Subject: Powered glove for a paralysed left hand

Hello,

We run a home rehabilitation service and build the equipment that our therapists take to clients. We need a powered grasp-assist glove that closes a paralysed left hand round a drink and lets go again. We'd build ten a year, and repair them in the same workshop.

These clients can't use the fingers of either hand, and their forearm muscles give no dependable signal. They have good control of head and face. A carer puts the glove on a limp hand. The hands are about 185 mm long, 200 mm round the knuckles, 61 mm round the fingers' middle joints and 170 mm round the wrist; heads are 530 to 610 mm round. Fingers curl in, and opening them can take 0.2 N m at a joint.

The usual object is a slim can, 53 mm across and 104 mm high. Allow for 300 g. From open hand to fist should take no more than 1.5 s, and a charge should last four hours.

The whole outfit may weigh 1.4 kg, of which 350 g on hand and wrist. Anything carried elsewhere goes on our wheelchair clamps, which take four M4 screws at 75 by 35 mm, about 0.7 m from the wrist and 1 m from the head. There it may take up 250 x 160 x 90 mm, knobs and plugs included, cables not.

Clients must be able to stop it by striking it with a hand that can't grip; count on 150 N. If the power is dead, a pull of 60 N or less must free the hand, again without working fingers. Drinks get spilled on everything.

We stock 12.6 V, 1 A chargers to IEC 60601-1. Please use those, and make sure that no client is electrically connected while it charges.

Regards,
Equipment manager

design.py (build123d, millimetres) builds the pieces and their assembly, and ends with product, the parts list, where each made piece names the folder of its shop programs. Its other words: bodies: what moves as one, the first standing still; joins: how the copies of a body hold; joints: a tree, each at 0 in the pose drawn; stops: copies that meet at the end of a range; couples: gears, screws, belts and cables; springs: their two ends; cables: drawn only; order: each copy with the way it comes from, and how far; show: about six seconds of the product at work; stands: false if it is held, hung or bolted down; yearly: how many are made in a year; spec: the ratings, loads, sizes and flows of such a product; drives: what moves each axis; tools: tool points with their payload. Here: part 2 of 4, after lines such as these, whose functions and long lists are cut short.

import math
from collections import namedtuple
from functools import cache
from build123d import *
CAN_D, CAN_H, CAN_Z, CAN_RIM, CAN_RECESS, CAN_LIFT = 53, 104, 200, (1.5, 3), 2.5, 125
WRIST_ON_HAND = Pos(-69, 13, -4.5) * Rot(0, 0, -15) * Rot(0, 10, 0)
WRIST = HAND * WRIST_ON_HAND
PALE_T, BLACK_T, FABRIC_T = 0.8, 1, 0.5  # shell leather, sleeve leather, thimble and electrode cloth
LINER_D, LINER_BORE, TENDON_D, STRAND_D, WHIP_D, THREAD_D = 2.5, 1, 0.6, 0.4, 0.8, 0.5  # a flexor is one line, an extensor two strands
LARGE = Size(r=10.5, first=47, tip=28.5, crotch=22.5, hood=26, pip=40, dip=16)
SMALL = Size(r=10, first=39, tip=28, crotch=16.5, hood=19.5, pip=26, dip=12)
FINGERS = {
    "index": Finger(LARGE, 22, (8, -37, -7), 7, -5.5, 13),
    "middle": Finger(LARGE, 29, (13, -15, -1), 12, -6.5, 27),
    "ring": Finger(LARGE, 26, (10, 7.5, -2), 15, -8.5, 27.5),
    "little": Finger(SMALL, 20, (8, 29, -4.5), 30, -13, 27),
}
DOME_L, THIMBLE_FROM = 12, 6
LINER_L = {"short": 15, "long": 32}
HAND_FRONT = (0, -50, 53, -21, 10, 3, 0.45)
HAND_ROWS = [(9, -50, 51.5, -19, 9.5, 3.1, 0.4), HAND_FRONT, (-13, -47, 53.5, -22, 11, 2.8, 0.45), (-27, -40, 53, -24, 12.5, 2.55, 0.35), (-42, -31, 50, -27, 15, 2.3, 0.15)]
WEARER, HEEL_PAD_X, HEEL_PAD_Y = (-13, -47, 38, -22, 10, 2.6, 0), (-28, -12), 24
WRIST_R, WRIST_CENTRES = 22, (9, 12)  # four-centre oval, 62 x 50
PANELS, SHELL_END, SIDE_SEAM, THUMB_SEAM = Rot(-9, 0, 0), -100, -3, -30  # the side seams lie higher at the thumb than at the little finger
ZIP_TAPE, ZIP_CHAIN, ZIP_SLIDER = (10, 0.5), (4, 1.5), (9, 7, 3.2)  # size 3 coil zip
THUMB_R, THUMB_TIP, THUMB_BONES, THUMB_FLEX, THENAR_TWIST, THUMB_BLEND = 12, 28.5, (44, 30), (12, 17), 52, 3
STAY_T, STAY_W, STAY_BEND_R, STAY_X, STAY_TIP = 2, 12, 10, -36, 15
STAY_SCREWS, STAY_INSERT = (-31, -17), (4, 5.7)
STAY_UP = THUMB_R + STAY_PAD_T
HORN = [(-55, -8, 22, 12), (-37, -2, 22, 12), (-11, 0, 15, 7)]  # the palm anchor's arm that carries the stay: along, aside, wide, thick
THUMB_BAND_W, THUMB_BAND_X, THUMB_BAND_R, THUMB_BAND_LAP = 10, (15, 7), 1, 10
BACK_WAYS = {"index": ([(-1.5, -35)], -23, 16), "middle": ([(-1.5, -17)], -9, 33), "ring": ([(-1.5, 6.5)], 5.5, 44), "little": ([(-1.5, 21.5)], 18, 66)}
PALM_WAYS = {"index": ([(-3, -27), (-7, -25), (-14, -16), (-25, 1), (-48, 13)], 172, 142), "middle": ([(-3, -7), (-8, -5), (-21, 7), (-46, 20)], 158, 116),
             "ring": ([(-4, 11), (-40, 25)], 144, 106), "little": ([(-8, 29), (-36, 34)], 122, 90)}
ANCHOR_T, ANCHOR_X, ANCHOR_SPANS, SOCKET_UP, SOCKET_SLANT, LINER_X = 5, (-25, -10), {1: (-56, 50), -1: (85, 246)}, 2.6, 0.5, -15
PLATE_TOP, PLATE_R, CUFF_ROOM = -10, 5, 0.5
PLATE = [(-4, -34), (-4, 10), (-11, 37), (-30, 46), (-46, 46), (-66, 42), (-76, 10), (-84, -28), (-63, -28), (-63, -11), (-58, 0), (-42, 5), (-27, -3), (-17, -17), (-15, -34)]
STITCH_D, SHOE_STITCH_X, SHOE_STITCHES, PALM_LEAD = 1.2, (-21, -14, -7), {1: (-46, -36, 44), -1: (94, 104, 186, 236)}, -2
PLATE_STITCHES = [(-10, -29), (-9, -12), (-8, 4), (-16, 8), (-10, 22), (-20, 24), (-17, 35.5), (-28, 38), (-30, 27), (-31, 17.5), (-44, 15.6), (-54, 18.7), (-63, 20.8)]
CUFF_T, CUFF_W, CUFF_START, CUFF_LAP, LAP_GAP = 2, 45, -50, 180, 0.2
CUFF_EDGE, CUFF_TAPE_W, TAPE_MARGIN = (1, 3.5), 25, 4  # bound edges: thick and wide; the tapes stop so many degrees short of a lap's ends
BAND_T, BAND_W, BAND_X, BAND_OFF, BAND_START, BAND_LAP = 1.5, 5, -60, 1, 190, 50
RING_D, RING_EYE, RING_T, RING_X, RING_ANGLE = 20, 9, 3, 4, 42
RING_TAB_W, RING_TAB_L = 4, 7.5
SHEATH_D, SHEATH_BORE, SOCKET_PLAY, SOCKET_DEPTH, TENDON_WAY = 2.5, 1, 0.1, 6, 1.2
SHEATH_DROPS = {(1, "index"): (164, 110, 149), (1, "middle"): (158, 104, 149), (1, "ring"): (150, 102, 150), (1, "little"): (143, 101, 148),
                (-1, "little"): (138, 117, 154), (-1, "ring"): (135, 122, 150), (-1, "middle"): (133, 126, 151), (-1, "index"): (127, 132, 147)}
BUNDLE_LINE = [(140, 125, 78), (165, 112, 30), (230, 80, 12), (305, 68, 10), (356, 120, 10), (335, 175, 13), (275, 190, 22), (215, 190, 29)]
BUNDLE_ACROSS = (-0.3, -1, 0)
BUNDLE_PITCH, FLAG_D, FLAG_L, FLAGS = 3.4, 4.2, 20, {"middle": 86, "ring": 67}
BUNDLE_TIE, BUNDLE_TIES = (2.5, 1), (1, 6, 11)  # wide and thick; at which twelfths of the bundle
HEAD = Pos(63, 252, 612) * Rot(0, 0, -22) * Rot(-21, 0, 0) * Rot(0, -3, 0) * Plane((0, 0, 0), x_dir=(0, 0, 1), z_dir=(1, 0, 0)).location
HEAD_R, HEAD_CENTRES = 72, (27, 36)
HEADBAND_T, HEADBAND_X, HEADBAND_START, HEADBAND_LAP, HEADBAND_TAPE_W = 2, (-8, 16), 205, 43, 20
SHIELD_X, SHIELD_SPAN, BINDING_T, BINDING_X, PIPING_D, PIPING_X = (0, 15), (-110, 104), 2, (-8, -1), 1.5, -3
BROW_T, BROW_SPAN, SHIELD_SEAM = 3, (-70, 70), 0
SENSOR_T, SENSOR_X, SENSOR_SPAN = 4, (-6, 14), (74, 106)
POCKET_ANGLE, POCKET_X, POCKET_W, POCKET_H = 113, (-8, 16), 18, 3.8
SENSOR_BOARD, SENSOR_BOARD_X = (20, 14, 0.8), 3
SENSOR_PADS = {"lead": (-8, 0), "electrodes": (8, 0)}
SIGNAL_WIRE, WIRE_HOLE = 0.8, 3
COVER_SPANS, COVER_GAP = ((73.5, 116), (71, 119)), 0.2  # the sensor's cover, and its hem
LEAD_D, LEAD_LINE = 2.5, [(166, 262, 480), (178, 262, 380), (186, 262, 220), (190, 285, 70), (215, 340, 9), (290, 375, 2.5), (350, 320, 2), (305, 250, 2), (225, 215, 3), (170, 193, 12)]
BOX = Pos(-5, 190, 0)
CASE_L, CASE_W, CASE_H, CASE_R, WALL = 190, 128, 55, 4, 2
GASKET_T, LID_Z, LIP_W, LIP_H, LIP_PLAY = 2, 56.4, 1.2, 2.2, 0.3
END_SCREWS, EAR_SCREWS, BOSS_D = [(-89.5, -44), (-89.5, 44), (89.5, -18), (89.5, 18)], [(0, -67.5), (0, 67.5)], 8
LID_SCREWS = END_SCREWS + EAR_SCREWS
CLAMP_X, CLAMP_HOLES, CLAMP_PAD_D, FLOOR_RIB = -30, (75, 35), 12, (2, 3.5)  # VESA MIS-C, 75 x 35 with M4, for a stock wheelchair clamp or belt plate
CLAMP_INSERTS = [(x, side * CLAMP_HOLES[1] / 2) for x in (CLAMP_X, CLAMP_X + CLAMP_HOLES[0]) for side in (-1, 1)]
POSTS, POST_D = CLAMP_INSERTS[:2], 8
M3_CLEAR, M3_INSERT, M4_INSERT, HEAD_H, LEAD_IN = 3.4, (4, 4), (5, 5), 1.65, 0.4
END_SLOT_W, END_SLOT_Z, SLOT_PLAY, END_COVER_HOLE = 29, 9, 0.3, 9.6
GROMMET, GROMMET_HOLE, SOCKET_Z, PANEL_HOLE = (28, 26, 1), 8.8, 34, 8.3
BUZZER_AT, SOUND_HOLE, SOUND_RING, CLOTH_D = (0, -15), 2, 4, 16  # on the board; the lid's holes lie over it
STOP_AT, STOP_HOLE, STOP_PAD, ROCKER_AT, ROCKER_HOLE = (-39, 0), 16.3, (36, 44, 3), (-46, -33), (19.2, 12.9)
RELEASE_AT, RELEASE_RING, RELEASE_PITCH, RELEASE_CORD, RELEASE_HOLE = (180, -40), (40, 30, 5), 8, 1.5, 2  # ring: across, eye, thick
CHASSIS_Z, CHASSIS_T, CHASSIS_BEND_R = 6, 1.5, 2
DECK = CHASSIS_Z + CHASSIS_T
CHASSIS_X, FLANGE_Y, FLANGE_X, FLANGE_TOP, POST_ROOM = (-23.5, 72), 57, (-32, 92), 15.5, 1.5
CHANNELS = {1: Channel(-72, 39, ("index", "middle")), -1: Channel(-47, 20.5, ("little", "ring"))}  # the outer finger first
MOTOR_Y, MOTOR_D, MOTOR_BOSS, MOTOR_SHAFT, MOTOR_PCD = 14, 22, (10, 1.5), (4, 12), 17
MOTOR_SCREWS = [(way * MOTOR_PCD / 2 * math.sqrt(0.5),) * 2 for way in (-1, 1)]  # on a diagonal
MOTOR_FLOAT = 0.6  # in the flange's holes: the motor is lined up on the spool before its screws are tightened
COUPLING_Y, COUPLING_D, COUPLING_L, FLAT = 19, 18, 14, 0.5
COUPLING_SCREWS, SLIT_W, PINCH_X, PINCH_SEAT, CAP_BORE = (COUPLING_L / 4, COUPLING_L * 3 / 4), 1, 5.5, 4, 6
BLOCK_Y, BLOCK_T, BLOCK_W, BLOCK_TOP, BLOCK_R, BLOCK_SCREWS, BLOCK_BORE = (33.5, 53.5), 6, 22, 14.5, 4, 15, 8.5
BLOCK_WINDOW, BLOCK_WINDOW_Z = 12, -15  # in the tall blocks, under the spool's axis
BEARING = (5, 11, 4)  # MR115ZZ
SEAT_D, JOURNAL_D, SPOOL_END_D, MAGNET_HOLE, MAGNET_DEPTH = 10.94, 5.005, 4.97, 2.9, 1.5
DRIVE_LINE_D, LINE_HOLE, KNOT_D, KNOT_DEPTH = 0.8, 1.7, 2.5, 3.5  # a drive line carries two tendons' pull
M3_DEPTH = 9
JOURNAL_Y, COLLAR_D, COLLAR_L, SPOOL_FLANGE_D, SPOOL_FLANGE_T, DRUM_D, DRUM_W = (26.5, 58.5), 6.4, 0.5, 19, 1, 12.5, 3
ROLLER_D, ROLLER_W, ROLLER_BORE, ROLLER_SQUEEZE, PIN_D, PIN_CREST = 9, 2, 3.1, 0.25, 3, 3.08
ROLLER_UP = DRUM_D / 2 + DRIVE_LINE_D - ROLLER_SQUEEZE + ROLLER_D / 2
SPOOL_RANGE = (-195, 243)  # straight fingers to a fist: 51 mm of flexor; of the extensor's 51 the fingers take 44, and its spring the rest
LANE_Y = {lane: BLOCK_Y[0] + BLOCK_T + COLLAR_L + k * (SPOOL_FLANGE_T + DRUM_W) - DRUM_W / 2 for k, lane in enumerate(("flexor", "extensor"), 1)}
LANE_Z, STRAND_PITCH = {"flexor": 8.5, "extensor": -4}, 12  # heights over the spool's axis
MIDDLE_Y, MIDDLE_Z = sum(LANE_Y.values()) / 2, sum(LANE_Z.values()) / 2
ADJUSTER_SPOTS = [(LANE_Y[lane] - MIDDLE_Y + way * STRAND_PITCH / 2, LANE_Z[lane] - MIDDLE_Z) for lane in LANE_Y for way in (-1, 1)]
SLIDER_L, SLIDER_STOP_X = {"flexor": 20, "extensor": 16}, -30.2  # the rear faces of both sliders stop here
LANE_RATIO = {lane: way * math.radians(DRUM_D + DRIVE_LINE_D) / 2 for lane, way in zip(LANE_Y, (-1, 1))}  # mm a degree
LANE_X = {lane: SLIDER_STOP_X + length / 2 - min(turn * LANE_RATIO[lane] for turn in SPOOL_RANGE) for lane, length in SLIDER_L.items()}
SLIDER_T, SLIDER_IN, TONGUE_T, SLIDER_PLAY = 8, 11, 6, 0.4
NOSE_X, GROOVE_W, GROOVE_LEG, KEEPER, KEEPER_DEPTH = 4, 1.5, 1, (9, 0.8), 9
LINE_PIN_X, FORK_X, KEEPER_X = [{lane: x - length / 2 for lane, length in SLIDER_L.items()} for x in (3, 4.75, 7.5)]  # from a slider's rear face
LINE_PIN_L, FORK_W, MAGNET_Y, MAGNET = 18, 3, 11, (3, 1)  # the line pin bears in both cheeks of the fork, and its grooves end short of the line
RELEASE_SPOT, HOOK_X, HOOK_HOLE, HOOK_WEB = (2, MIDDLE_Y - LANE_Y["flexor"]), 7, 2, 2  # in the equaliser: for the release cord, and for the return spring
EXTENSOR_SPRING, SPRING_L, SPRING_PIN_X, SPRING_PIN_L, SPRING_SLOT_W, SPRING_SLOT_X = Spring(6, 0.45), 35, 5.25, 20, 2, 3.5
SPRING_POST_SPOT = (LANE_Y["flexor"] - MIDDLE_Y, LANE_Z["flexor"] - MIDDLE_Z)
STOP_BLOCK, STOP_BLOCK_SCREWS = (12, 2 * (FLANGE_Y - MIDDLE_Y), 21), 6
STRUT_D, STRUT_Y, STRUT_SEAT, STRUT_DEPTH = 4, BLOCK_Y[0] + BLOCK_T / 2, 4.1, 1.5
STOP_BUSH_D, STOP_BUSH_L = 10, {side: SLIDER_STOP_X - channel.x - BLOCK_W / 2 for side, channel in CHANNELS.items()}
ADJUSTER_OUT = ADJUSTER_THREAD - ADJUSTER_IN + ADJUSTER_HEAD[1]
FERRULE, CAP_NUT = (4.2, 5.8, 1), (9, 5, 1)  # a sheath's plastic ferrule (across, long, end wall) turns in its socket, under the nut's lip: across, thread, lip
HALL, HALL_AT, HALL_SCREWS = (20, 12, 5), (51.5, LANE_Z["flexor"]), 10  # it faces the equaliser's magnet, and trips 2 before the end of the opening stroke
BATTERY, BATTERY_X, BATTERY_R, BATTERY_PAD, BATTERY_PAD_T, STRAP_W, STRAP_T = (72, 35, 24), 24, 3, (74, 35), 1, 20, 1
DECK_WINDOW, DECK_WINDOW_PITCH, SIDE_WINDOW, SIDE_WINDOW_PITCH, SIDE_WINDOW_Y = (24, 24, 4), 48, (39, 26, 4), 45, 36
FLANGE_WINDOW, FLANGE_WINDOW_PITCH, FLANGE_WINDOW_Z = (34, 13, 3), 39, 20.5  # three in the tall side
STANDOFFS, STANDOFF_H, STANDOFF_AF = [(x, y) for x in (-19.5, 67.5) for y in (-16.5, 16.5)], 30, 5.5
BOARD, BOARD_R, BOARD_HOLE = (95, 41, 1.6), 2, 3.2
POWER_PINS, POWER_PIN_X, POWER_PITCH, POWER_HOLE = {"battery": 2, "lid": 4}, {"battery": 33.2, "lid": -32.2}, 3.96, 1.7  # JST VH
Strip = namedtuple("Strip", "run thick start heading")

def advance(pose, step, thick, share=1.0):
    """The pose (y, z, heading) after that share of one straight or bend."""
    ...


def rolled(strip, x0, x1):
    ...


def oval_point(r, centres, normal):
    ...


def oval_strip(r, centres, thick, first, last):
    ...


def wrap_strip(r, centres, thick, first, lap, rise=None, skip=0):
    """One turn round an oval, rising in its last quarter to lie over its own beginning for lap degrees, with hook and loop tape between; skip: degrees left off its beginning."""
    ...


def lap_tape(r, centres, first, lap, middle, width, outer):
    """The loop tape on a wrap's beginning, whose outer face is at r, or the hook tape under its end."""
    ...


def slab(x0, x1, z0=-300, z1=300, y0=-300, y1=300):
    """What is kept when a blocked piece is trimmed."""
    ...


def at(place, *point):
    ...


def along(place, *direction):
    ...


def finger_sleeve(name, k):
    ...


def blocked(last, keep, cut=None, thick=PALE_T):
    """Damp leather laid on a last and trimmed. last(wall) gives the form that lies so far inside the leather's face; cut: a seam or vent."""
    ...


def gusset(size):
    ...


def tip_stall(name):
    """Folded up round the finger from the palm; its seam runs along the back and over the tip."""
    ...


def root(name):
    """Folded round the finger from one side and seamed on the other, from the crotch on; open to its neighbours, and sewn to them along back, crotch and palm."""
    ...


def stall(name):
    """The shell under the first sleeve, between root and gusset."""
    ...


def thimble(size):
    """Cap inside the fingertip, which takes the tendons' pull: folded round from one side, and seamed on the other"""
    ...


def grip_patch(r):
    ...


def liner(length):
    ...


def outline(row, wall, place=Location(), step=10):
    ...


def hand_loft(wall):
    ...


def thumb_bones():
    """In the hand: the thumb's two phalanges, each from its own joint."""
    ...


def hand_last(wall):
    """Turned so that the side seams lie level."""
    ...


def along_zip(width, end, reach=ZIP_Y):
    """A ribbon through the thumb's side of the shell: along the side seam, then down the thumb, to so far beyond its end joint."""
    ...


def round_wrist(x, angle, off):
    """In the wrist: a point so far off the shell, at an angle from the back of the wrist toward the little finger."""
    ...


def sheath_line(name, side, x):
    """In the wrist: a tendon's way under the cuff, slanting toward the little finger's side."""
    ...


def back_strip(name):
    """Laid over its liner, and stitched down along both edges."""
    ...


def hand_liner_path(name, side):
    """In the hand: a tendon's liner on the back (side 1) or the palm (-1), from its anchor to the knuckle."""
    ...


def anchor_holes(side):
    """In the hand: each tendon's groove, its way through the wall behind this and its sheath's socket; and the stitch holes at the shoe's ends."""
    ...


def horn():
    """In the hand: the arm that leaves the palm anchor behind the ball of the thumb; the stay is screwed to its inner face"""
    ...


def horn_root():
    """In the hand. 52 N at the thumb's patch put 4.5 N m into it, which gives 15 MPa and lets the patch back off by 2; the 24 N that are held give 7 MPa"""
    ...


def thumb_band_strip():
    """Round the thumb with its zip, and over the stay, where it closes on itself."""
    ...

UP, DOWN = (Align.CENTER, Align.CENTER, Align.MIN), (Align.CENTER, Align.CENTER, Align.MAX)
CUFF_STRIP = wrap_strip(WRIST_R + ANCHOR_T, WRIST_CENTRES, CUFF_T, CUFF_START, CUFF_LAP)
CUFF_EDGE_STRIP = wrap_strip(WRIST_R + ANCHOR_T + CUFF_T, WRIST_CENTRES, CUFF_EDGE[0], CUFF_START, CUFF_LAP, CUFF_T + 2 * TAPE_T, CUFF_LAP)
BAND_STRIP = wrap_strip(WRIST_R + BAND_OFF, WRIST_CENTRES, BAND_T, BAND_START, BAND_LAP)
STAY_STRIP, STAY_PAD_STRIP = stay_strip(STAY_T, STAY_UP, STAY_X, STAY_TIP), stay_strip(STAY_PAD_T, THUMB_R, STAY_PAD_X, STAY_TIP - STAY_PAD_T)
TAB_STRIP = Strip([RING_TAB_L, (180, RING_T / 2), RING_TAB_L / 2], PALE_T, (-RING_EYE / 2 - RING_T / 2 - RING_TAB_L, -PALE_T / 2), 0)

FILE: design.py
def make_zip():
    """Opens wrist, ball and stall of the thumb: the fingers of a limp hand slide straight in, and the thumb is then laid in from the side. Shut, its slider is under the cuff"""
    with BuildPart() as fastener:
        for (wide, high), end in ((ZIP_TAPE, THUMB_TIP - DOME_L + ZIP_CHAIN[0] / 2), (ZIP_CHAIN, THUMB_TIP - DOME_L)):
            add(hand_last(-high) & along_zip(wide, end))
        add((PANELS.inverse() * hand_loft(-ZIP_SLIDER[2])) & along_zip(ZIP_SLIDER[1], THUMB_TIP) & slab(SHELL_END, SHELL_END + ZIP_SLIDER[0]))
        add(hand_last(0), mode=Mode.SUBTRACT)
    return fastener.part


def heel_pad_section():
    """Between the shell and the wearer's hand, on the little finger's side."""
    with BuildSketch() as section:
        for row, mode in ((HAND_ROWS[2], Mode.ADD), (HAND_ROWS[3], Mode.INTERSECT), (WEARER, Mode.SUBTRACT)):
            add(Plane.YZ.offset(row[0]).to_local_coords(Face(outline(row, PALE_T))), mode=mode)
        with Locations((HEEL_PAD_Y, 0)):
            Rectangle(HAND_FRONT[2], 2 * HAND_FRONT[2], align=(Align.MIN, Align.CENTER), mode=Mode.INTERSECT)
    return section.sketch


def make_heel_pad():
    with BuildPart() as pad:
        extrude(heel_pad_section(), amount=HEEL_PAD_X[1] - HEEL_PAD_X[0], dir=(0, 0, 1))
    return pad.part


def make_thumb_stay():
    with BuildPart() as stay:
        add(rolled(STAY_STRIP, -STAY_W / 2, STAY_W / 2))
        ends = stay.edges().filter_by(lambda edge: abs(edge.length - STAY_T) < 1e-6).sort_by(Axis.Y)
        fillet(ends[:2] + ends[-2:], STAY_W / 3)
        with Locations(*[(0, x, STAY_UP + STAY_T) for x in STAY_SCREWS]):
            Hole(M3_CLEAR / 2)
    return stay.part


def make_stay_pad():
    """Between the stay and the thumb"""
    return rolled(STAY_PAD_STRIP, -STAY_W / 2, STAY_W / 2)


def make_thumb_band():
    return rolled(thumb_band_strip(), -THUMB_BAND_W / 2, THUMB_BAND_W / 2)


def make_index_root():
    return root("index")


def make_middle_root():
    return root("middle")


def make_ring_root():
    return root("ring")


def make_little_root():
    return root("little")


def make_index_stall():
    return stall("index")


def make_middle_stall():
    return stall("middle")


def make_ring_stall():
    return stall("ring")


def make_little_stall():
    return stall("little")


def make_gusset():
    return gusset(LARGE)


def make_little_gusset():
    return gusset(SMALL)


def make_index_tip():
    return tip_stall("index")


def make_middle_tip():
    return tip_stall("middle")


def make_ring_tip():
    return tip_stall("ring")


def make_little_tip():
    return tip_stall("little")


def make_first_sleeve():
    return finger_sleeve("middle", 0)


def make_short_sleeve():
    return finger_sleeve("index", 1)


def make_medium_sleeve():
    return finger_sleeve("ring", 1)


def make_long_sleeve():
    return finger_sleeve("middle", 1)


def make_tip_sleeve():
    return finger_sleeve("middle", 2)


def make_little_first_sleeve():
    return finger_sleeve("little", 0)


def make_little_second_sleeve():
    return finger_sleeve("little", 1)


def make_little_tip_sleeve():
    return finger_sleeve("little", 2)


def make_thimble():
    return thimble(LARGE)


def make_little_thimble():
    return thimble(SMALL)


def make_grip_patch():
    return grip_patch(LARGE.r)


def make_little_grip_patch():
    return grip_patch(SMALL.r)


def make_thumb_patch():
    return grip_patch(THUMB_R)


def make_short_liner():
    return liner(LINER_L["short"])


def make_long_liner():
    return liner(LINER_L["long"])


def make_index_back_strip():
    return back_strip("index")


def make_middle_back_strip():
    return back_strip("middle")


def make_ring_back_strip():
    return back_strip("ring")


def make_little_back_strip():
    return back_strip("little")


def make_hand_liner(name, side):
    path = hand_liner_path(name, side)
    walls = [hose(path, d).faces().sort_by(SortBy.AREA) for d in (LINER_D, LINER_BORE)]
    ends = [Face(end.outer_wire(), [walls[1][:2].sort_by_distance(end.center())[0].outer_wire()]) for end in walls[0][:2]]
    return Solid(Shell([*ends, *walls[0][2:], *walls[1][2:]]))


def make_back_anchor():
    """A shoe under the cuff that takes the thrust of the extensors' sheaths"""
    first, last = ANCHOR_SPANS[1]
    with BuildPart() as anchor:
        add(rolled(oval_strip(WRIST_R, WRIST_CENTRES, ANCHOR_T, 90 - last, 90 - first), *ANCHOR_X))
        fillet(anchor.edges().filter_by(Axis.X).sort_by(lambda edge: min((edge.center() - round_wrist(sum(ANCHOR_X) / 2, a, ANCHOR_T / 2)).length for a in (first, last)))[:4], 2)
        for cutter in anchor_holes(1):
            add(WRIST_ON_HAND.inverse() * cutter, mode=Mode.SUBTRACT)
    return anchor.part


def make_palm_anchor():
    """A splint across the wrist. The flexors run inside it, so that their pull neither bends the wrist nor gathers the leather"""
    with BuildPart() as anchor:
        with BuildSketch(Plane.XY.offset(PLATE_TOP)):
            Polygon(*PLATE, align=None)
            fillet(vertices(), PLATE_R)
        extrude(amount=THUMB_SEAM)
        with BuildSketch(Plane(WRIST_ON_HAND * Plane.YZ.offset(ANCHOR_X[0]).location)):
            Polygon((0, 0), *[tuple(round_wrist(0, ANCHOR_SPANS[-1][1] + (ANCHOR_SPANS[-1][0] - ANCHOR_SPANS[-1][1]) * k / 4, WRIST_R))[1:] for k in range(5)], align=None)
        extrude(amount=-ANCHOR_X[0])
        add(hand_loft(-ANCHOR_T) + horn_root(), mode=Mode.INTERSECT)
        add(horn())
        add(hand_loft(0), mode=Mode.SUBTRACT)
        for cutter in anchor_holes(-1):
            add(cutter, mode=Mode.SUBTRACT)
        with BuildSketch():
            with Locations(*PLATE_STITCHES):
                Circle(STITCH_D / 2)
        extrude(amount=THUMB_SEAM, mode=Mode.SUBTRACT)
        with Locations(*[thumb_bones()[0] * Pos(x, 0, STAY_UP + STAY_T) * Rot(180, 0, 0) for x in STAY_SCREWS]):
            Hole(STAY_INSERT[0] / 2, 2 * HORN[0][3])
    return anchor.part


def make_cuff():
    return rolled(CUFF_STRIP, -CUFF_W, 0)


def make_cuff_edge():
    return rolled(CUFF_EDGE_STRIP, -CUFF_EDGE[1], 0)


def make_cuff_tape(outer):
    """25 x 100 of hook and loop hold 200 N round the wrist"""
    return lap_tape(WRIST_R + ANCHOR_T + CUFF_T, WRIST_CENTRES, CUFF_START, CUFF_LAP, -CUFF_W / 2, CUFF_TAPE_W, outer)


def make_forearm_band():
    return rolled(BAND_STRIP, BAND_X - BAND_W / 2, BAND_X + BAND_W / 2)


def make_band_tape(outer):
    return lap_tape(WRIST_R + BAND_OFF + BAND_T, WRIST_CENTRES, BAND_START, BAND_LAP, BAND_X, BAND_W, outer)


def make_donning_ring():
    with BuildPart() as ring:
        with BuildSketch(Plane.XZ):
            with Locations(((RING_D + RING_EYE) / 4, RING_T / 2)):
                SlotOverall((RING_D - RING_EYE) / 2, RING_T)
        revolve(axis=Axis.Z)
    return ring.part


def make_ring_tab():
    return rolled(TAB_STRIP, -RING_TAB_W / 2, RING_TAB_W / 2)


def make_can():
    with BuildPart() as can:
        with BuildSketch(Plane.XZ):
            Rectangle(CAN_D / 2, CAN_H, align=Align.MIN)
            with Locations((0, 0), (0, CAN_H - CAN_RECESS)):
                Rectangle(CAN_D / 2 - CAN_RIM[0], CAN_RECESS, align=Align.MIN, mode=Mode.SUBTRACT)
            with Locations((CAN_D / 2 - CAN_RIM[0] / 3, CAN_RIM[1]), (CAN_D / 2 - CAN_RIM[0] / 3, CAN_H - 2 * CAN_RIM[1])):
                Rectangle(CAN_RIM[0], CAN_RIM[1], align=Align.MIN, mode=Mode.SUBTRACT)
        revolve(axis=Axis.Z)
    return can.part


# ---------------------------------------------------------------- sheaths and leads

def adjuster_place(name, side):
    """In the box: the adjuster of a finger's extensor (side 1) or flexor (-1), at the stop block's face, with z outward."""
    half, lane = next(s for s, channel in CHANNELS.items() if name in channel.fingers), "extensor" if side > 0 else "flexor"
    y = LANE_Y[lane] + STRAND_PITCH * (0.5 - CHANNELS[half].fingers.index(name))
    return Pos(FLANGE_X[1], half * y, CHANNELS[half].z + LANE_Z[lane]) * Rot(0, 90, 0)


def slack_curve(points, ways):
    """A hanging line through the points; ways: its directions at all of them, or at the two ends."""
    points, steps = [Vector(point) for point in points], [0]
    for a, b in zip(points, points[1:]):
        steps.append(steps[-1] + (b - a).length)
    return Edge.make_spline(points, [Vector(way).normalized() for way in ways], parameters=steps, scale=False)


@cache
def bundle_frames():
    """Frames along the bundle: x along it, y from the index's sheaths to the little finger's, z from extensors to flexors."""
    line, count = slack_curve(BUNDLE_LINE, [(0.1, 0, -1), (-1, 0, 0)]), 12
    frames, across = [], Vector(BUNDLE_ACROSS)
    for k in range(count + 1):
        way = line % (k / count)
        across = (across - way * across.dot(way)).normalized()
        frames.append(Plane(line @ (k / count), x_dir=way, z_dir=way.cross(across)).location)
    twist = math.degrees(math.atan2(across.Z, -across.Y))
    return [frame * Rot(-twist * k / count, 0, 0) for k, frame in enumerate(frames)]


@cache
def sheath_path(name, side):
    wrist = [at(WRIST, *sheath_line(name, side, x)) for x in (ANCHOR_X[0] + SOCKET_DEPTH, ANCHOR_X[0], -CUFF_W, BAND_X)]
    box = [at(BOX * adjuster_place(name, side), 0, 0, ADJUSTER_OUT + z) for z in (2 * CAP_NUT[2], FERRULE[2] - SOCKET_DEPTH)]
    bundle = [at(frame, 0, (list(FINGERS).index(name) - 1.5) * BUNDLE_PITCH, -side * BUNDLE_PITCH / 2) for frame in bundle_frames()]
    ways = [along(frame, 1, 0, 0) for frame in bundle_frames()]
    angle = (BACK_WAYS if side > 0 else PALM_WAYS)[name][2]
    socket, out = wrist[1] - wrist[0], along(WRIST, *(round_wrist(0, angle, 1) - round_wrist(0, angle, 0)))
    band = 2 * (wrist[3] - wrist[2]).normalized() + (Vector(SHEATH_DROPS[side, name]) - wrist[3]).normalized()
    band -= out * band.dot(out)
    return Wire([Edge.make_line(*wrist[:2]), slack_curve(wrist[1:], [socket, band]), slack_curve([wrist[3], SHEATH_DROPS[side, name], bundle[0]], [band, ways[0]]),
                 slack_curve(bundle, ways), slack_curve([bundle[-1], box[0]], [ways[-1], box[1] - box[0]]), Edge.make_line(*box)])


def hose(path, d, bore=0):
    with BuildPart() as part:
        with BuildSketch(Plane(path @ 0, z_dir=path % 0)):
            Circle(d / 2)
            if bore:
                Circle(bore / 2, mode=Mode.SUBTRACT)
        sweep(path=path)
    return part.part


def make_sheath(name, side):
    return hose(sheath_path(name, side), SHEATH_D, SHEATH_BORE)


def make_ferrule():
    """Closed at its end but for the tendon's hole, so that the sheath's steel coil can't touch the adjuster"""
    across, length, end = FERRULE
    with BuildPart() as ferrule:
        add(turned((across, 0, length), bore=TENDON_WAY))
        with Locations((0, 0, end)):
            Cylinder((SHEATH_D + SOCKET_PLAY) / 2, length, align=UP, mode=Mode.SUBTRACT)
    return ferrule.part


def make_flag(name):
    path = sheath_path(name, 1)
    return hose(Edge.make_spline([path @ ((FLAGS[name] + FLAG_L * k / 4) / path.length) for k in range(5)]), FLAG_D, SHEATH_D)


def make_bundle_tie():
    """A cable tie round all eight sheaths, so that a snag pulls on them together"""
    wide, high, (length, thick) = 3 * BUNDLE_PITCH + SHEATH_D, BUNDLE_PITCH + SHEATH_D, BUNDLE_TIE
    with BuildPart() as tie:
        with BuildSketch(Plane.YZ):
            RectangleRounded(wide + 2 * thick, high + 2 * thick, SHEATH_D / 2 + thick)
            RectangleRounded(wide, high, SHEATH_D / 2, mode=Mode.SUBTRACT)
        extrude(amount=length / 2, both=True)
    return tie.part


def pocket_place():
    """On the headband's outer face behind the left ear: x to the crown, z outward."""
    return HEAD * Pos(0, *oval_point(HEAD_R + HEADBAND_T, HEAD_CENTRES, POCKET_ANGLE)) * Rot(POCKET_ANGLE - 90, 0, 0)


SOCKET_PLACE = BOX * Pos(CASE_L / 2, 0, SOCKET_Z) * Rot(0, 90, 0)
SOCKET_OUT, SOCKET_BEAD, PLUG_D, PLUG_FROM, PLUG_L, LEAD_IN_PLUG = 9, (8.6, 6, 7), 10.5, 3, 29, 10  # M8 snap-in connector, IEC 61076-2-104
TETHER = (24, 3, 1)  # long, wide, thick
SOCKET_FLANGE = (11, TETHER[2], PLUG_FROM)


@cache
def lead_path():
    height = SENSOR_BOARD[2] + LEAD_D / 2
    start = [at(pocket_place(), x, 0, height) for x in (SENSOR_BOARD_X + SENSOR_PADS["lead"][0] + 1, POCKET_X[0] - 2)]
    end = [at(SOCKET_PLACE, 0, 0, PLUG_L + z) for z in (1, -LEAD_IN_PLUG)]
    return Wire([Edge.make_line(*start), slack_curve([start[1], *LEAD_LINE, end[0]], [start[1] - start[0], end[1] - end[0]]), Edge.make_line(*end)])


def make_sensor_lead():
    return hose(lead_path(), LEAD_D)


def make_lead_plug():
    """Snaps out at 20 N, before the lead drags the band off."""
    with BuildPart() as plug:
        add(turned((PLUG_D, PLUG_FROM, PLUG_L - 8)))
        with Locations((0, 0, PLUG_L - 8)):
            Cone(PLUG_D / 2 - 1, LEAD_D, 8, align=UP)
        add(turned((8, 0, SOCKET_OUT), SOCKET_BEAD, (LEAD_D, PLUG_L - LEAD_IN_PLUG, PLUG_L)), mode=Mode.SUBTRACT)
    return plug.part


def make_socket_cap():
    """Hangs on its tether while a plug is in; the tether's eye is clamped under the socket's flange, and seals it."""
    reach, wide, thick = TETHER
    with BuildPart() as cap:
        with BuildSketch():
            Circle(SOCKET_FLANGE[0] / 2 + wide / 2)
            Rectangle(reach, wide, align=(Align.MIN, Align.CENTER))
            Circle(PANEL_HOLE / 2, mode=Mode.SUBTRACT)
        extrude(amount=thick)
        with Locations((reach, 0, 0)):
            Cylinder(PLUG_D / 2, SOCKET_OUT - thick, align=UP)
        with Locations((reach, 0, thick)):
            Cylinder(4, SOCKET_OUT, align=UP, mode=Mode.SUBTRACT)
    return cap.part


# ---------------------------------------------------------------- pieces of the headband

HEADBAND_STRIP = wrap_strip(HEAD_R, HEAD_CENTRES, HEADBAND_T, HEADBAND_START, HEADBAND_LAP)
HEAD_STRIPS = {
    "shield": (oval_strip(HEAD_R + HEADBAND_T, HEAD_CENTRES, FABRIC_T, *SHIELD_SPAN), *SHIELD_X),
    "binding": (oval_strip(HEAD_R + HEADBAND_T, HEAD_CENTRES, BINDING_T, *SHIELD_SPAN), *BINDING_X),
    "brow_pad": (oval_strip(HEAD_R - BROW_T, HEAD_CENTRES, BROW_T, *BROW_SPAN), *HEADBAND_X),
    "outer_electrode": (oval_strip(HEAD_R - FABRIC_T, HEAD_CENTRES, FABRIC_T, *SENSOR_SPAN), *SENSOR_X),
    "sensor_foam": (oval_strip(HEAD_R - FABRIC_T - SENSOR_T, HEAD_CENTRES, SENSOR_T, *SENSOR_SPAN), *SENSOR_X),
    "inner_electrode": (oval_strip(HEAD_R - 2 * FABRIC_T - SENSOR_T, HEAD_CENTRES, FABRIC_T, *SENSOR_SPAN), *SENSOR_X),
}


def make_headband():
    """Woven elastic, which presses the sensor on; it closes on itself with hook and loop, for heads of 530 to 610."""
    with BuildPart() as band:
        add(rolled(HEADBAND_STRIP, *HEADBAND_X))
        with Locations(HEAD.inverse() * pocket_place() * Pos(SENSOR_BOARD_X + SENSOR_PADS["electrodes"][0], 0, 0)):
            Cylinder(WIRE_HOLE / 2, 4 * HEADBAND_T, mode=Mode.SUBTRACT)
    return band.part


def make_headband_tape(outer):
    return lap_tape(HEAD_R + HEADBAND_T, HEAD_CENTRES, HEADBAND_START, HEADBAND_LAP, sum(HEADBAND_X) / 2, HEADBAND_TAPE_W, outer)


def make_piping():
    """A glossy cord along the binding."""
    strip = oval_strip(HEAD_R + HEADBAND_T + BINDING_T, HEAD_CENTRES, PIPING_D, *SHIELD_SPAN)
    pose, arcs = (*strip.start, strip.heading), []
    for step in strip.run:
        arcs.append(Edge.make_three_point_arc(*[(PIPING_X, *advance(pose, step, PIPING_D, share)[:2]) for share in (0, 0.5, 1)]))
        pose = advance(pose, step, PIPING_D)
    return hose(Wire(arcs), PIPING_D)


def make_shield():
    """Silver-plated cloth, like both electrodes; the wires are sewn on with silver thread."""
    return rolled(*HEAD_STRIPS["shield"])


def make_binding():
    return rolled(*HEAD_STRIPS["binding"])


def make_brow_pad():
    return rolled(*HEAD_STRIPS["brow_pad"])


def make_outer_electrode():
    return rolled(*HEAD_STRIPS["outer_electrode"])


def make_sensor_foam():
    """The chewing muscle squeezes it between the two electrodes"""
    return rolled(*HEAD_STRIPS["sensor_foam"])


def make_inner_electrode():
    return rolled(*HEAD_STRIPS["inner_electrode"])


def cover_last(wall):
    """The band's inner face, with a pad of the sensor's size."""
    band, high = HEAD_R + math.hypot(*HEAD_CENTRES), SENSOR_T + 2 * FABRIC_T
    rim, out = FABRIC_T - wall, COVER_GAP + FABRIC_T - wall
    with BuildPart() as last:
        for (x0, x1), r, (first, end) in (((HEADBAND_X[0] - 5 - wall, HEADBAND_X[1] + 5 + wall), band - rim, (COVER_SPANS[1][0] - 10 - wall, COVER_SPANS[1][1] + 10 + wall)),
                                          ((SENSOR_X[0] - out, SENSOR_X[1] + out), band - high - rim, (COVER_SPANS[0][0] - math.degrees(rim / band), COVER_SPANS[0][1] + math.degrees(rim / band)))):
            with BuildSketch(Plane(Pos(0, 0, -HEAD_CENTRES[1]) * Rot(first, 0, 0))):
                Polygon((x0, r), (x1, r), (x1, 2 * band + wall), (x0, 2 * band + wall), align=None)
            revolve(axis=Axis((0, 0, -HEAD_CENTRES[1]), (1, 0, 0)), revolution_arc=end - first)
    return last.part


def make_sensor_cover():
    """Coated, waterproof cloth, hemmed down all round: it keeps skin and sweat off the electrodes and their wires"""
    y1, y0 = [oval_point(HEAD_R, HEAD_CENTRES, angle)[0] for angle in COVER_SPANS[1]]
    return blocked(cover_last, slab(*HEADBAND_X, 0, HEAD_R + HEAD_CENTRES[1], y0, y1), thick=FABRIC_T)


def pocket_last(wall):
    with BuildPart() as last:
        with Locations((POCKET_X[1] - wall, 0, POCKET_H - wall)):
            Box(2 * POCKET_W + 10, POCKET_W - 2 * wall, 3 * POCKET_H, align=(Align.MAX, Align.CENTER, Align.MAX))
        fillet(last.edges().filter_by(lambda edge: edge.center().Z > -POCKET_H * 1.5 and edge.center().X > POCKET_X[1] - 2 * POCKET_W), 2 - wall)
    return last.part


def make_pocket():
    """Over the sensor board; its mouth is stitched tight round the lead, which relieves the solder joints"""
    with BuildPart() as pocket:
        add(pocket_last(0))
        add(slab(POCKET_X[0], 2 * POCKET_X[1], z0=-FABRIC_T / 2), mode=Mode.INTERSECT)
        add(pocket_last(FABRIC_T), mode=Mode.SUBTRACT)
    return pocket.part


def make_sensor_board():
    with BuildPart() as board:
        with BuildSketch():
            RectangleRounded(*SENSOR_BOARD[:2], 1)
        extrude(amount=SENSOR_BOARD[2])
    return board.part


# ---------------------------------------------------------------- pieces of the drive box

def axis_place(side, y):
    """In the box: on a spool's axis, with z outward and y up."""
    return Plane((CHANNELS[side].x, side * y, CHANNELS[side].z), x_dir=(-side, 0, 0), z_dir=(0, side, 0)).location


def lane_place(side, lane):
    """In the box: a slider as drawn, with y outward."""
    return Pos(LANE_X[lane], side * LANE_Y[lane], CHANNELS[side].z + LANE_Z[lane]) * Rot(90 - 90 * side, 0, 0)


def lane_range(lane):
    return sorted(turn * LANE_RATIO[lane] for turn in SPOOL_RANGE)


def stop_block_z(side):
    return CHANNELS[side].z + MIDDLE_Z


def slot_section(width, play):
    """A slot in a wall with V edges, about the wall's middle."""
    half, thick = width / 2 - play, WALL / 2
    return [(-half, -thick), (half, -thick), (half + thick, 0), (half, thick), (-half, thick), (-half - thick, 0)]


def case_outline():
    """With an ear on each long side, whose screw keeps the lid from bowing off its gasket."""
    with BuildSketch() as sketch:
        RectangleRounded(CASE_L, CASE_W, CASE_R)
        with Locations(*[(x, y - math.copysign(BOSS_D / 2, y)) for x, y in EAR_SCREWS]):
            SlotCenterToCenter(BOSS_D, BOSS_D, rotation=90)
    return sketch.sketch

def make_case():
    with BuildPart() as case:
        extrude(case_outline(), amount=CASE_H)
        chamfer(case.edges().group_by(Axis.Z)[0], 1)
        with BuildSketch(Plane.XY.offset(WALL)):
            RectangleRounded(CASE_L - 2 * WALL, CASE_W - 2 * WALL, CASE_R - WALL)
        extrude(amount=CASE_H, mode=Mode.SUBTRACT)
        with BuildSketch(Plane.XY.offset(WALL)):
            with Locations(*[(x + math.copysign(BOSS_D / 2, x), y) for x, y in END_SCREWS]):
                SlotCenterToCenter(BOSS_D, BOSS_D)
            Rectangle(CASE_L - WALL, CASE_W, mode=Mode.INTERSECT)
        extrude(amount=CASE_H - WALL)
        with Locations(*LID_SCREWS):
            with Locations((0, 0, WALL)):
                Cylinder(BOSS_D / 2 - 0.7, LID_Z - WALL, align=UP)  # the lid seats here, with the gasket squeezed by 30%
            with Locations((0, 0, LID_Z)):
                Hole(M3_INSERT[0] / 2, M3_INSERT[1] + 3)
        rests = [(channel.x, side * (BLOCK_Y[0] + BLOCK_Y[1] + BLOCK_T) / 2) for side, channel in CHANNELS.items()]
        with BuildSketch(Plane.XY.offset(WALL)):
            with Locations(*STANDOFFS, *rests):
                Circle(BOSS_D / 2)
            with Locations(*CLAMP_INSERTS):
                Circle(CLAMP_PAD_D / 2)
        extrude(amount=CHASSIS_Z - WALL)
        with BuildSketch(Plane.XY.offset(WALL)):
            with Locations(*[(x, 0) for x, _ in CLAMP_INSERTS[::2]]):
                Rectangle(FLOOR_RIB[0], CASE_W - WALL)
            with Locations(*POSTS):
                Rectangle(CASE_L / 2 + CLAMP_X - WALL / 2, FLOOR_RIB[0], align=(Align.MAX, Align.CENTER))
        extrude(amount=FLOOR_RIB[1])
        with Locations(*[(x, y, WALL) for x, y in POSTS]):
            Cylinder(POST_D / 2, LID_Z - STOP_PAD[2] - WALL, align=UP)
        with Locations(*[(x, y, CHASSIS_Z) for x, y in STANDOFFS]):
            Hole(M3_INSERT[0] / 2, M3_INSERT[1] + 1.1)
        with Locations(*[(x, y, 0) for x, y in CLAMP_INSERTS]):
            Cylinder(M4_INSERT[0] / 2, CHASSIS_Z + 1, align=UP, mode=Mode.SUBTRACT)
        with BuildSketch(Plane.XY.offset(END_SLOT_Z)):
            with Locations(*[((CASE_L - WALL) / 2, side * MIDDLE_Y) for side in CHANNELS]):
                Polygon(*slot_section(END_SLOT_W, 0), align=None, rotation=90)
        extrude(amount=CASE_H, mode=Mode.SUBTRACT)
        with BuildSketch(Plane.YZ.offset(CASE_L / 2)):
            with Locations((0, SOCKET_Z)):
                Circle(PANEL_HOLE / 2)
        extrude(amount=-WALL, mode=Mode.SUBTRACT)
    return case.part


def make_end_cover():
    """Lets four adjusters and the release cord out through the end wall; upside down, it suits the other channel."""
    with BuildPart() as cover:
        with BuildSketch():
            Polygon(*slot_section(END_SLOT_W, SLOT_PLAY), align=None, rotation=90)
        extrude(amount=(CASE_H - END_SLOT_Z) / 2, both=True)
        with Locations(Plane.YZ * Pos(0, stop_block_z(1) - (CASE_H + END_SLOT_Z) / 2)):
            Hole(RELEASE_HOLE / 2 + SLOT_PLAY)
            with Locations(*ADJUSTER_SPOTS):
                Hole(END_COVER_HOLE / 2)
    return cover.part


def make_gasket():
    with BuildPart() as gasket:
        with BuildSketch():
            RectangleRounded(CASE_L, CASE_W, CASE_R)
            RectangleRounded(CASE_L - 2 * WALL, CASE_W - 2 * WALL, CASE_R - WALL, mode=Mode.SUBTRACT)
        extrude(amount=GASKET_T)
    return gasket.part


def make_lid():
    inset = WALL + LIP_PLAY
    with BuildPart() as lid:
        extrude(case_outline(), amount=WALL)
        chamfer(lid.edges().group_by(Axis.Z)[-1], 1)
        with BuildSketch():
            RectangleRounded(CASE_L - 2 * inset, CASE_W - 2 * inset, CASE_R - inset)
            RectangleRounded(CASE_L - 2 * (inset + LIP_W), CASE_W - 2 * (inset + LIP_W), CASE_R - inset - LIP_W, mode=Mode.SUBTRACT)
            with Locations(*END_SCREWS):
                Rectangle(2 * BOSS_D, BOSS_D + 2, mode=Mode.SUBTRACT)
        extrude(amount=-LIP_H)
        with BuildSketch():
            with Locations(STOP_AT):
                RectangleRounded(*STOP_PAD[:2], POST_D / 2)  # carries a palm's blow on the stop button to the case's two posts
        extrude(amount=-STOP_PAD[2])
        with BuildSketch():
            with Locations(*LID_SCREWS):
                Circle(M3_CLEAR / 2)
            with Locations(STOP_AT):
                Circle(STOP_HOLE / 2)
            with Locations(ROCKER_AT):
                Rectangle(*ROCKER_HOLE)
            with Locations((BATTERY_X + BUZZER_AT[0], BUZZER_AT[1])):
                Circle(SOUND_HOLE / 2)
                with PolarLocations(SOUND_RING, 6):
                    Circle(SOUND_HOLE / 2)
        extrude(amount=STOP_PAD[2], both=True, mode=Mode.SUBTRACT)
    return lid.part


def make_sound_cloth():
    """Water-repellent, under the lid's sound holes."""
    with BuildPart() as cloth:
        Cylinder(CLOTH_D / 2, FABRIC_T, align=UP)
    return cloth.part


def make_grommet():
    """Closes an end cover round four lock rings and the release cord."""
    with BuildPart() as grommet:
        with BuildSketch():
            RectangleRounded(*GROMMET[:2], 2)
            Circle(RELEASE_HOLE / 2, mode=Mode.SUBTRACT)
            with Locations(*ADJUSTER_SPOTS):
                Circle(GROMMET_HOLE / 2, mode=Mode.SUBTRACT)
        extrude(amount=GROMMET[2])
    return grommet.part


def block_screws(side):
    return [(CHANNELS[side].x + dx * BLOCK_SCREWS / 2, side * (y + BLOCK_T / 2)) for y in BLOCK_Y for dx in (-1, 1)]


def stop_block_screws():
    return [FLANGE_X[1] - STOP_BLOCK[0] / 2 + dx * STOP_BLOCK_SCREWS / 2 for dx in (-1, 1)]


def deck_sketch():
    """The chassis's flat floor, up to where its four bends begin."""
    edge, front, half = FLANGE_Y - CHASSIS_BEND_R, FLANGE_X[1], MOTOR_D / 2
    with BuildSketch() as deck:
        with Locations((CHASSIS_X[0], 0)):
            Rectangle(front - CHASSIS_X[0], 2 * edge, align=(Align.MIN, Align.CENTER))
        with Locations((CHASSIS_X[1], 0)):
            Rectangle(front, 2 * (SIDE_WINDOW_Y + SIDE_WINDOW[1] / 2), align=(Align.MIN, Align.CENTER), mode=Mode.SUBTRACT)
        for side, channel in CHANNELS.items():
            root_y, clear, outer = MOTOR_Y + CHASSIS_T + CHASSIS_BEND_R, (CLAMP_HOLES[1] + POST_D) / 2 + POST_ROOM, BLOCK_Y[1] + BLOCK_T
            corners = [(channel.x - half, root_y), (channel.x + half, root_y), (channel.x + half, clear), (CHASSIS_X[0] + 1, clear),
                       (CHASSIS_X[0] + 1, edge), (channel.x + half, edge), (channel.x + half, outer), (channel.x - half, outer)]
            Polygon(*[(x, side * y) for x, y in corners[::side]], align=None)
        with Locations(*STANDOFFS, *block_screws(1), *block_screws(-1)):
            Circle(M3_CLEAR / 2, mode=Mode.SUBTRACT)
        with Locations(*[(BATTERY_X, side * (BATTERY[1] / 2 + STRAP_T / 2)) for side in CHANNELS]):
            RectangleRounded(STRAP_W + 2, STRAP_T + 2.5, 0.5, mode=Mode.SUBTRACT)
        with Locations((BATTERY_X, 0)):
            with GridLocations(DECK_WINDOW_PITCH, 0, 2, 1):
                RectangleRounded(*DECK_WINDOW, mode=Mode.SUBTRACT)
            with GridLocations(SIDE_WINDOW_PITCH, 2 * SIDE_WINDOW_Y, 2, 2):
                RectangleRounded(*SIDE_WINDOW, mode=Mode.SUBTRACT)
    return deck.sketch


def motor_flange_sketch(side):
    """In (x, z), from where its bend ends."""
    channel = CHANNELS[side]
    with BuildSketch() as flange:
        with Locations((channel.x, DECK + CHASSIS_BEND_R)):
            Rectangle(MOTOR_D, channel.z + MOTOR_D / 2 - DECK - CHASSIS_BEND_R, align=(Align.CENTER, Align.MIN))
        fillet(flange.vertices().group_by(Axis.Y)[-1], 3)
        with Locations((channel.x, channel.z)):
            Circle((MOTOR_BOSS[0] + MOTOR_FLOAT) / 2, mode=Mode.SUBTRACT)
            with Locations(*[(-side * x, y) for x, y in MOTOR_SCREWS]):
                Circle((3 + MOTOR_FLOAT) / 2, mode=Mode.SUBTRACT)  # M3
    return flange.sketch


def side_flange_sketch(side):
    """Guides equaliser and yoke, whose slots end their travel together with the stop bush; its arm props the outer bearing block against the tendons' pull."""
    channel, foot = CHANNELS[side], DECK + CHASSIS_BEND_R
    top, arm = channel.z + FLANGE_TOP, channel.x + BLOCK_W / 2
    with BuildSketch() as flange:
        Polygon((FLANGE_X[0], foot), (FLANGE_X[1], foot), (FLANGE_X[1], top), (arm, top), (arm, channel.z), (FLANGE_X[0], channel.z), align=None)
        fillet(flange.vertices().group_by(Axis.Y)[-1].sort_by(Axis.X)[-1], 5)  # clears the lid's lip
        for lane in LANE_X:
            low, high = lane_range(lane)
            with Locations((LANE_X[lane] + (low + high) / 2, channel.z + LANE_Z[lane])):
                Rectangle(high - low + SLIDER_L[lane], TONGUE_T + SLIDER_PLAY, mode=Mode.SUBTRACT)
        with Locations(*[(x, stop_block_z(side)) for x in stop_block_screws()], *[(HALL_AT[0] + dx * HALL_SCREWS / 2, channel.z + HALL_AT[1]) for dx in (-1, 1)]):
            Circle(M3_CLEAR / 2, mode=Mode.SUBTRACT)
        if side > 0:
            with Locations((sum(FLANGE_X) / 2, FLANGE_WINDOW_Z)):
                with GridLocations(FLANGE_WINDOW_PITCH, 0, 3, 1):
                    RectangleRounded(*FLANGE_WINDOW, mode=Mode.SUBTRACT)
    return flange.sketch


def chassis_flanges():
    """Each flange: its sketch, the x of its bend, the y where the bend begins, and which way in y it goes."""
    return [flange for side, channel in CHANNELS.items() for flange in (
        (motor_flange_sketch(side), (channel.x - MOTOR_D / 2, channel.x + MOTOR_D / 2), side * (MOTOR_Y + CHASSIS_T + CHASSIS_BEND_R), -side),
        (side_flange_sketch(side), FLANGE_X, side * (FLANGE_Y - CHASSIS_BEND_R), side))]


def make_chassis():
    with BuildPart() as chassis:
        extrude(Pos(0, 0, CHASSIS_Z) * deck_sketch(), amount=CHASSIS_T, dir=(0, 0, 1))
        for sketch, span, y, way in chassis_flanges():
            add(rolled(Strip([(90 * way, CHASSIS_BEND_R)], CHASSIS_T, (y, CHASSIS_Z + CHASSIS_T / 2), 90 - 90 * way), *span))
            extrude(Plane.XZ.offset(-y - way * CHASSIS_BEND_R) * sketch, amount=CHASSIS_T, dir=(0, way, 0))
    return chassis.part


def bearing_block(side):
    """About the spool's axis; the seat opens toward +z."""
    foot = DECK - CHANNELS[side].z
    with BuildPart() as block:
        with BuildSketch():
            with Locations((0, foot)):
                Rectangle(BLOCK_W, BLOCK_TOP - foot, align=(Align.CENTER, Align.MIN))
        extrude(amount=BLOCK_T)
        fillet(block.edges().filter_by(Axis.Z).group_by(Axis.Y)[-1], BLOCK_R)
        with Locations((0, 0, BLOCK_T)):
            CounterBoreHole(BLOCK_BORE / 2, SEAT_D / 2, BEARING[2])
            with Locations((0, ROLLER_UP)):
                Hole(PIN_D / 2)
        chamfer(block.edges().filter_by(GeomType.CIRCLE).group_by(Axis.Z)[-1].filter_by(lambda edge: edge.is_closed), LEAD_IN)
        if side > 0:
            with Locations((0, BLOCK_WINDOW_Z, BLOCK_T)):
                Hole(BLOCK_WINDOW / 2)
        with Locations(Plane.XZ.offset(-foot)):
            with Locations((-BLOCK_SCREWS / 2, BLOCK_T / 2), (BLOCK_SCREWS / 2, BLOCK_T / 2)):
                Hole(1.5, M3_DEPTH)  # M3
        with Locations(Plane((-side * BLOCK_W / 2, MIDDLE_Z, BLOCK_T / 2), z_dir=(-side, 0, 0))):
            Hole(STRUT_SEAT / 2, STRUT_DEPTH)
    return block.part


def strut_span(side):
    return CHANNELS[side].x + BLOCK_W / 2 - STRUT_DEPTH, FLANGE_X[1] - STOP_BLOCK[0] + STRUT_DEPTH


def strut(side):
    """Between the two lanes, from the inner bearing block to the stop block: it takes 160 N of the flexors' pull off the chassis, and buckles at 410."""
    begin, end = strut_span(side)
    with BuildPart() as rod:
        with BuildSketch(Plane.YZ):
            Circle(STRUT_D / 2)
        extrude(amount=end - begin)
    return rod.part


def make_long_strut():
    return strut(1)


def make_short_strut():
    return strut(-1)


def stop_bush(side):
    """On the strut, against the bearing block. A slider meets it on one side of its drive line and the slot's end on the other, so that the motor can't cock it"""
    with BuildPart() as bush:
        Cylinder(STOP_BUSH_D / 2, STOP_BUSH_L[side], align=UP)
        Hole(STRUT_SEAT / 2)
        chamfer(bush.edges().group_by(Axis.Z)[-1].sort_by(SortBy.RADIUS)[0], LEAD_IN)
    return bush.part


def make_long_stop_bush():
    return stop_bush(1)


def make_short_stop_bush():
    return stop_bush(-1)


def make_tall_block():
    return bearing_block(1)


def make_short_block():
    return bearing_block(-1)


def spool_steps():
    """(diameter, from, to) along the spool."""
    flange, drum = (SPOOL_FLANGE_D, SPOOL_FLANGE_T), (DRUM_D, DRUM_W)
    seat = BLOCK_Y[0] + BLOCK_T - BEARING[2]
    steps = [(SPOOL_END_D, JOURNAL_Y[0], seat), (JOURNAL_D, seat, seat + BEARING[2])]
    for d, length in ((COLLAR_D, COLLAR_L), flange, drum, flange, drum, flange):
        steps.append((d, steps[-1][2], steps[-1][2] + length))
    return [*steps, (COLLAR_D, steps[-1][2], BLOCK_Y[1]), (JOURNAL_D, BLOCK_Y[1], JOURNAL_Y[1])]


def make_spool():
    """The flexor winds on the inner drum while the extensor runs off the outer one."""
    with BuildPart() as spool:
        for d, begin, end in spool_steps():
            with Locations((0, 0, begin)):
                Cylinder(d / 2, end - begin, align=UP)
        chamfer(spool.edges().filter_by(GeomType.CIRCLE).filter_by(lambda edge: edge.arc_center.Z in JOURNAL_Y), LEAD_IN)
        with Locations((0, BEARING[0] / 2 - FLAT, COUPLING_Y)):
            Box(BEARING[0], 1, COUPLING_L, align=(Align.CENTER, Align.MIN, Align.MIN), mode=Mode.SUBTRACT)
        with Locations(*[Plane((0, DRUM_D / 2, y), z_dir=(0, 1, 0)) for y in LANE_Y.values()]):
            CounterBoreHole(LINE_HOLE / 2, KNOT_D / 2, KNOT_DEPTH)  # the line's knot is sunk, clear of the roller and of its own turns
    return spool.part


def make_coupling():
    """Two cap screws draw its slit shut on both shafts, which holds 2.2 N m without backlash; a set screw on each flat clocks it."""
    with BuildPart() as coupling:
        Cylinder(COUPLING_D / 2, COUPLING_L, align=UP)
        Hole(MOTOR_SHAFT[0] / 2)
        with Locations((0, 0, COUPLING_L)):
            Hole(BEARING[0] / 2, COUPLING_L / 2)
        ends = coupling.edges().filter_by(GeomType.CIRCLE).group_by(Axis.Z)
        chamfer(ends[0] + ends[-1], LEAD_IN)
        Box(COUPLING_D, SLIT_W, COUPLING_L, align=(Align.MIN, Align.CENTER, Align.MIN), mode=Mode.SUBTRACT)
        with Locations(*[Plane.ZX * Pos(z, 0) for z in COUPLING_SCREWS]):
            Cylinder(1.5, COUPLING_D, align=UP, mode=Mode.SUBTRACT)  # M3
            with Locations((0, PINCH_X)):
                Cylinder(1.5, COUPLING_D, align=DOWN, mode=Mode.SUBTRACT)  # M3
                Cylinder(M3_CLEAR / 2, COUPLING_D, align=UP, mode=Mode.SUBTRACT)
            with Locations((0, PINCH_X, PINCH_SEAT)):
                Cylinder(CAP_BORE / 2, COUPLING_D, align=UP, mode=Mode.SUBTRACT)
    return coupling.part


def make_release_ring():
    """Its two cords lead to the equalisers. With the power off, one pull of 50 N runs both gearheads back, which frees the flexors and draws the fingers open."""
    across, eye, thick = RELEASE_RING
    with BuildPart() as ring:
        with BuildSketch(Plane.XZ):
            with Locations(((across + eye) / 4, thick / 2)):
                RectangleRounded((across - eye) / 2, thick, 1.25)
        revolve(axis=Axis.Z)
        with Locations(*[Plane.YZ * Pos(side * RELEASE_PITCH / 2, thick / 2) for side in CHANNELS]):
            Cylinder(RELEASE_HOLE / 2, across, align=DOWN, mode=Mode.SUBTRACT)
    return ring.part


def make_slack_roller():
    """One runs between the flanges of each drum, and presses the line's turns onto it."""
    with BuildPart() as roller:
        Cylinder(ROLLER_D / 2, ROLLER_W, align=UP)
        Hole(ROLLER_BORE / 2)
    return roller.part


SLIDER_OUT = {lane: FLANGE_Y - y - SLIDER_PLAY / 2 for lane, y in LANE_Y.items()}
TONGUE_OUT = {lane: out + CHASSIS_T + SLIDER_PLAY for lane, out in SLIDER_OUT.items()}


def slider(lane):
    """Its tongue runs in a slot of the side flange, behind a keeper washer; the drive line's eye is spliced round a pin across its fork."""
    length = SLIDER_L[lane]
    with BuildPart() as body:
        with Locations((0, -SLIDER_IN)):
            Box(length, SLIDER_IN + SLIDER_OUT[lane], SLIDER_T, align=(Align.CENTER, Align.MIN, Align.CENTER))
            Box(length, SLIDER_IN + TONGUE_OUT[lane], TONGUE_T, align=(Align.CENTER, Align.MIN, Align.CENTER))
        with BuildSketch():
            with Locations((FORK_X[lane] - length / 2, 0)):
                SlotCenterToCenter(length, FORK_W)
        extrude(amount=SLIDER_T, both=True, mode=Mode.SUBTRACT)
        with Locations(Plane.ZX.offset(TONGUE_OUT[lane]) * Pos(0, KEEPER_X[lane])):
            Hole(1.5, KEEPER_DEPTH)  # M3
        with Locations(Plane.XZ.offset(SLIDER_IN) * Pos(LINE_PIN_X[lane], 0)):
            Hole(PIN_D / 2, LINE_PIN_L)
    return body.part


def make_equaliser():
    """One line for two flexors is folded round its nose, so that either finger can stop on the object while the other closes. The groove is open on both faces."""
    length = SLIDER_L["flexor"]
    with BuildPart() as equaliser:
        add(slider("flexor"))
        with BuildSketch():
            with Locations((NOSE_X + length / 2, 0)):
                SlotCenterToCenter(length, STRAND_PITCH + GROOVE_W)
                SlotCenterToCenter(length, STRAND_PITCH - GROOVE_W, mode=Mode.SUBTRACT)
            with Locations((NOSE_X + GROOVE_LEG, 0)):
                Rectangle(2 * length, length, align=(Align.MIN, Align.CENTER), mode=Mode.SUBTRACT)
                with GridLocations(0, STRAND_PITCH, 1, 2):
                    Circle(GROOVE_W / 2)
        extrude(amount=SLIDER_T, both=True, mode=Mode.SUBTRACT)
        with Locations(Plane.YZ.offset(length / 2)):
            with GridLocations(STRAND_PITCH, 0, 2, 1):
                Hole(TENDON_WAY / 2, length / 2 - NOSE_X - GROOVE_LEG)  # closed eyes, which a slack line can't leave
            with Locations((MAGNET_Y, 0)):
                Hole(MAGNET_HOLE / 2, MAGNET_DEPTH)
        with BuildSketch(Plane.XY.offset(HOOK_WEB / 2), Plane.XY.offset(-HOOK_WEB / 2 - SLIDER_T)):
            with Locations((HOOK_X + length / 2, 0)):
                SlotCenterToCenter(length, FORK_W)  # leaves a web, into which the return spring is hooked
        extrude(amount=SLIDER_T, mode=Mode.SUBTRACT)
        with Locations((HOOK_X, 0)):
            Hole(HOOK_HOLE / 2)
        with Locations(RELEASE_SPOT):
            Hole(RELEASE_HOLE / 2)
    return equaliser.part


def make_spring_yoke():
    """Pulls two extensors, which are looped round its pin. On the same pin hangs a light spring for each, which only takes up slack."""
    length = SLIDER_L["extensor"]
    with BuildPart() as yoke:
        add(slider("extensor"))
        with BuildSketch():
            with Locations(*[(SPRING_SLOT_X + length / 2, dy * STRAND_PITCH / 2) for dy in (-1, 1)]):
                SlotCenterToCenter(length, SPRING_SLOT_W)
        extrude(amount=SLIDER_T, both=True, mode=Mode.SUBTRACT)
        with Locations(Plane.XZ.offset(SLIDER_IN) * Pos(SPRING_PIN_X, 0)):
            Hole(PIN_D / 2, SPRING_PIN_L)
    return yoke.part


def make_stop_block():
    """The four sheaths of a channel bear on it through their adjusters. Either face takes the strut and the spring post, so that it suits both channels."""
    with BuildPart() as block:
        Box(*STOP_BLOCK)
        with Locations(Plane.YZ):
            Hole(RELEASE_HOLE / 2)
            with Locations(*ADJUSTER_SPOTS):
                Hole(2.5)  # M5
            with Locations(SPRING_POST_SPOT):
                Hole(1.5)  # M3
        with Locations(*[Plane((way * STOP_BLOCK[0] / 2, STRUT_Y - MIDDLE_Y, 0), z_dir=(way, 0, 0)) for way in (-1, 1)]):
            Hole(STRUT_SEAT / 2, STRUT_DEPTH)
        with Locations(Rot(0, 0, 180) * Plane.XZ.offset(STOP_BLOCK[1] / 2).location):
            with GridLocations(STOP_BLOCK_SCREWS, 0, 2, 1):
                Hole(1.5, M3_DEPTH)  # M3
    return block.part


def strap_strip():
    """Hook and loop, back to back: round battery, pads and chassis floor, closing on itself at one side."""
    wide, high, rise = BATTERY[1] - 2 * STRAP_T, BATTERY[2] + 2 * BATTERY_PAD_T + CHASSIS_T - 2 * STRAP_T, STRAP_T + LAP_GAP
    corner = (90, STRAP_T)
    run = [high - 6, corner, wide, corner, high, corner, wide + rise, corner, high]
    return Strip(run, STRAP_T, (BATTERY[1] / 2 + STRAP_T / 2, CHASSIS_Z + STRAP_T + 6), 90)


def make_battery_pad():
    """One under the pouch, and one between it and the board's pins."""
    with BuildPart() as pad:
        with BuildSketch():
            RectangleRounded(*BATTERY_PAD, 2)
        extrude(amount=BATTERY_PAD_T)
    return pad.part


def make_battery_strap():
    return rolled(strap_strip(), -STRAP_W / 2, STRAP_W / 2)


def make_main_board():
    with BuildPart() as board:
        with BuildSketch():
            RectangleRounded(*BOARD[:2], BOARD_R)
            with Locations(*[(x - BATTERY_X, y) for x, y in STANDOFFS]):
                Circle(BOARD_HOLE / 2, mode=Mode.SUBTRACT)
            for name, count in POWER_PINS.items():
                with Locations((POWER_PIN_X[name], 0)):
                    with GridLocations(0, POWER_PITCH, 1, count):
                        Circle(POWER_HOLE / 2, mode=Mode.SUBTRACT)
        extrude(amount=BOARD[2])
    return board.part
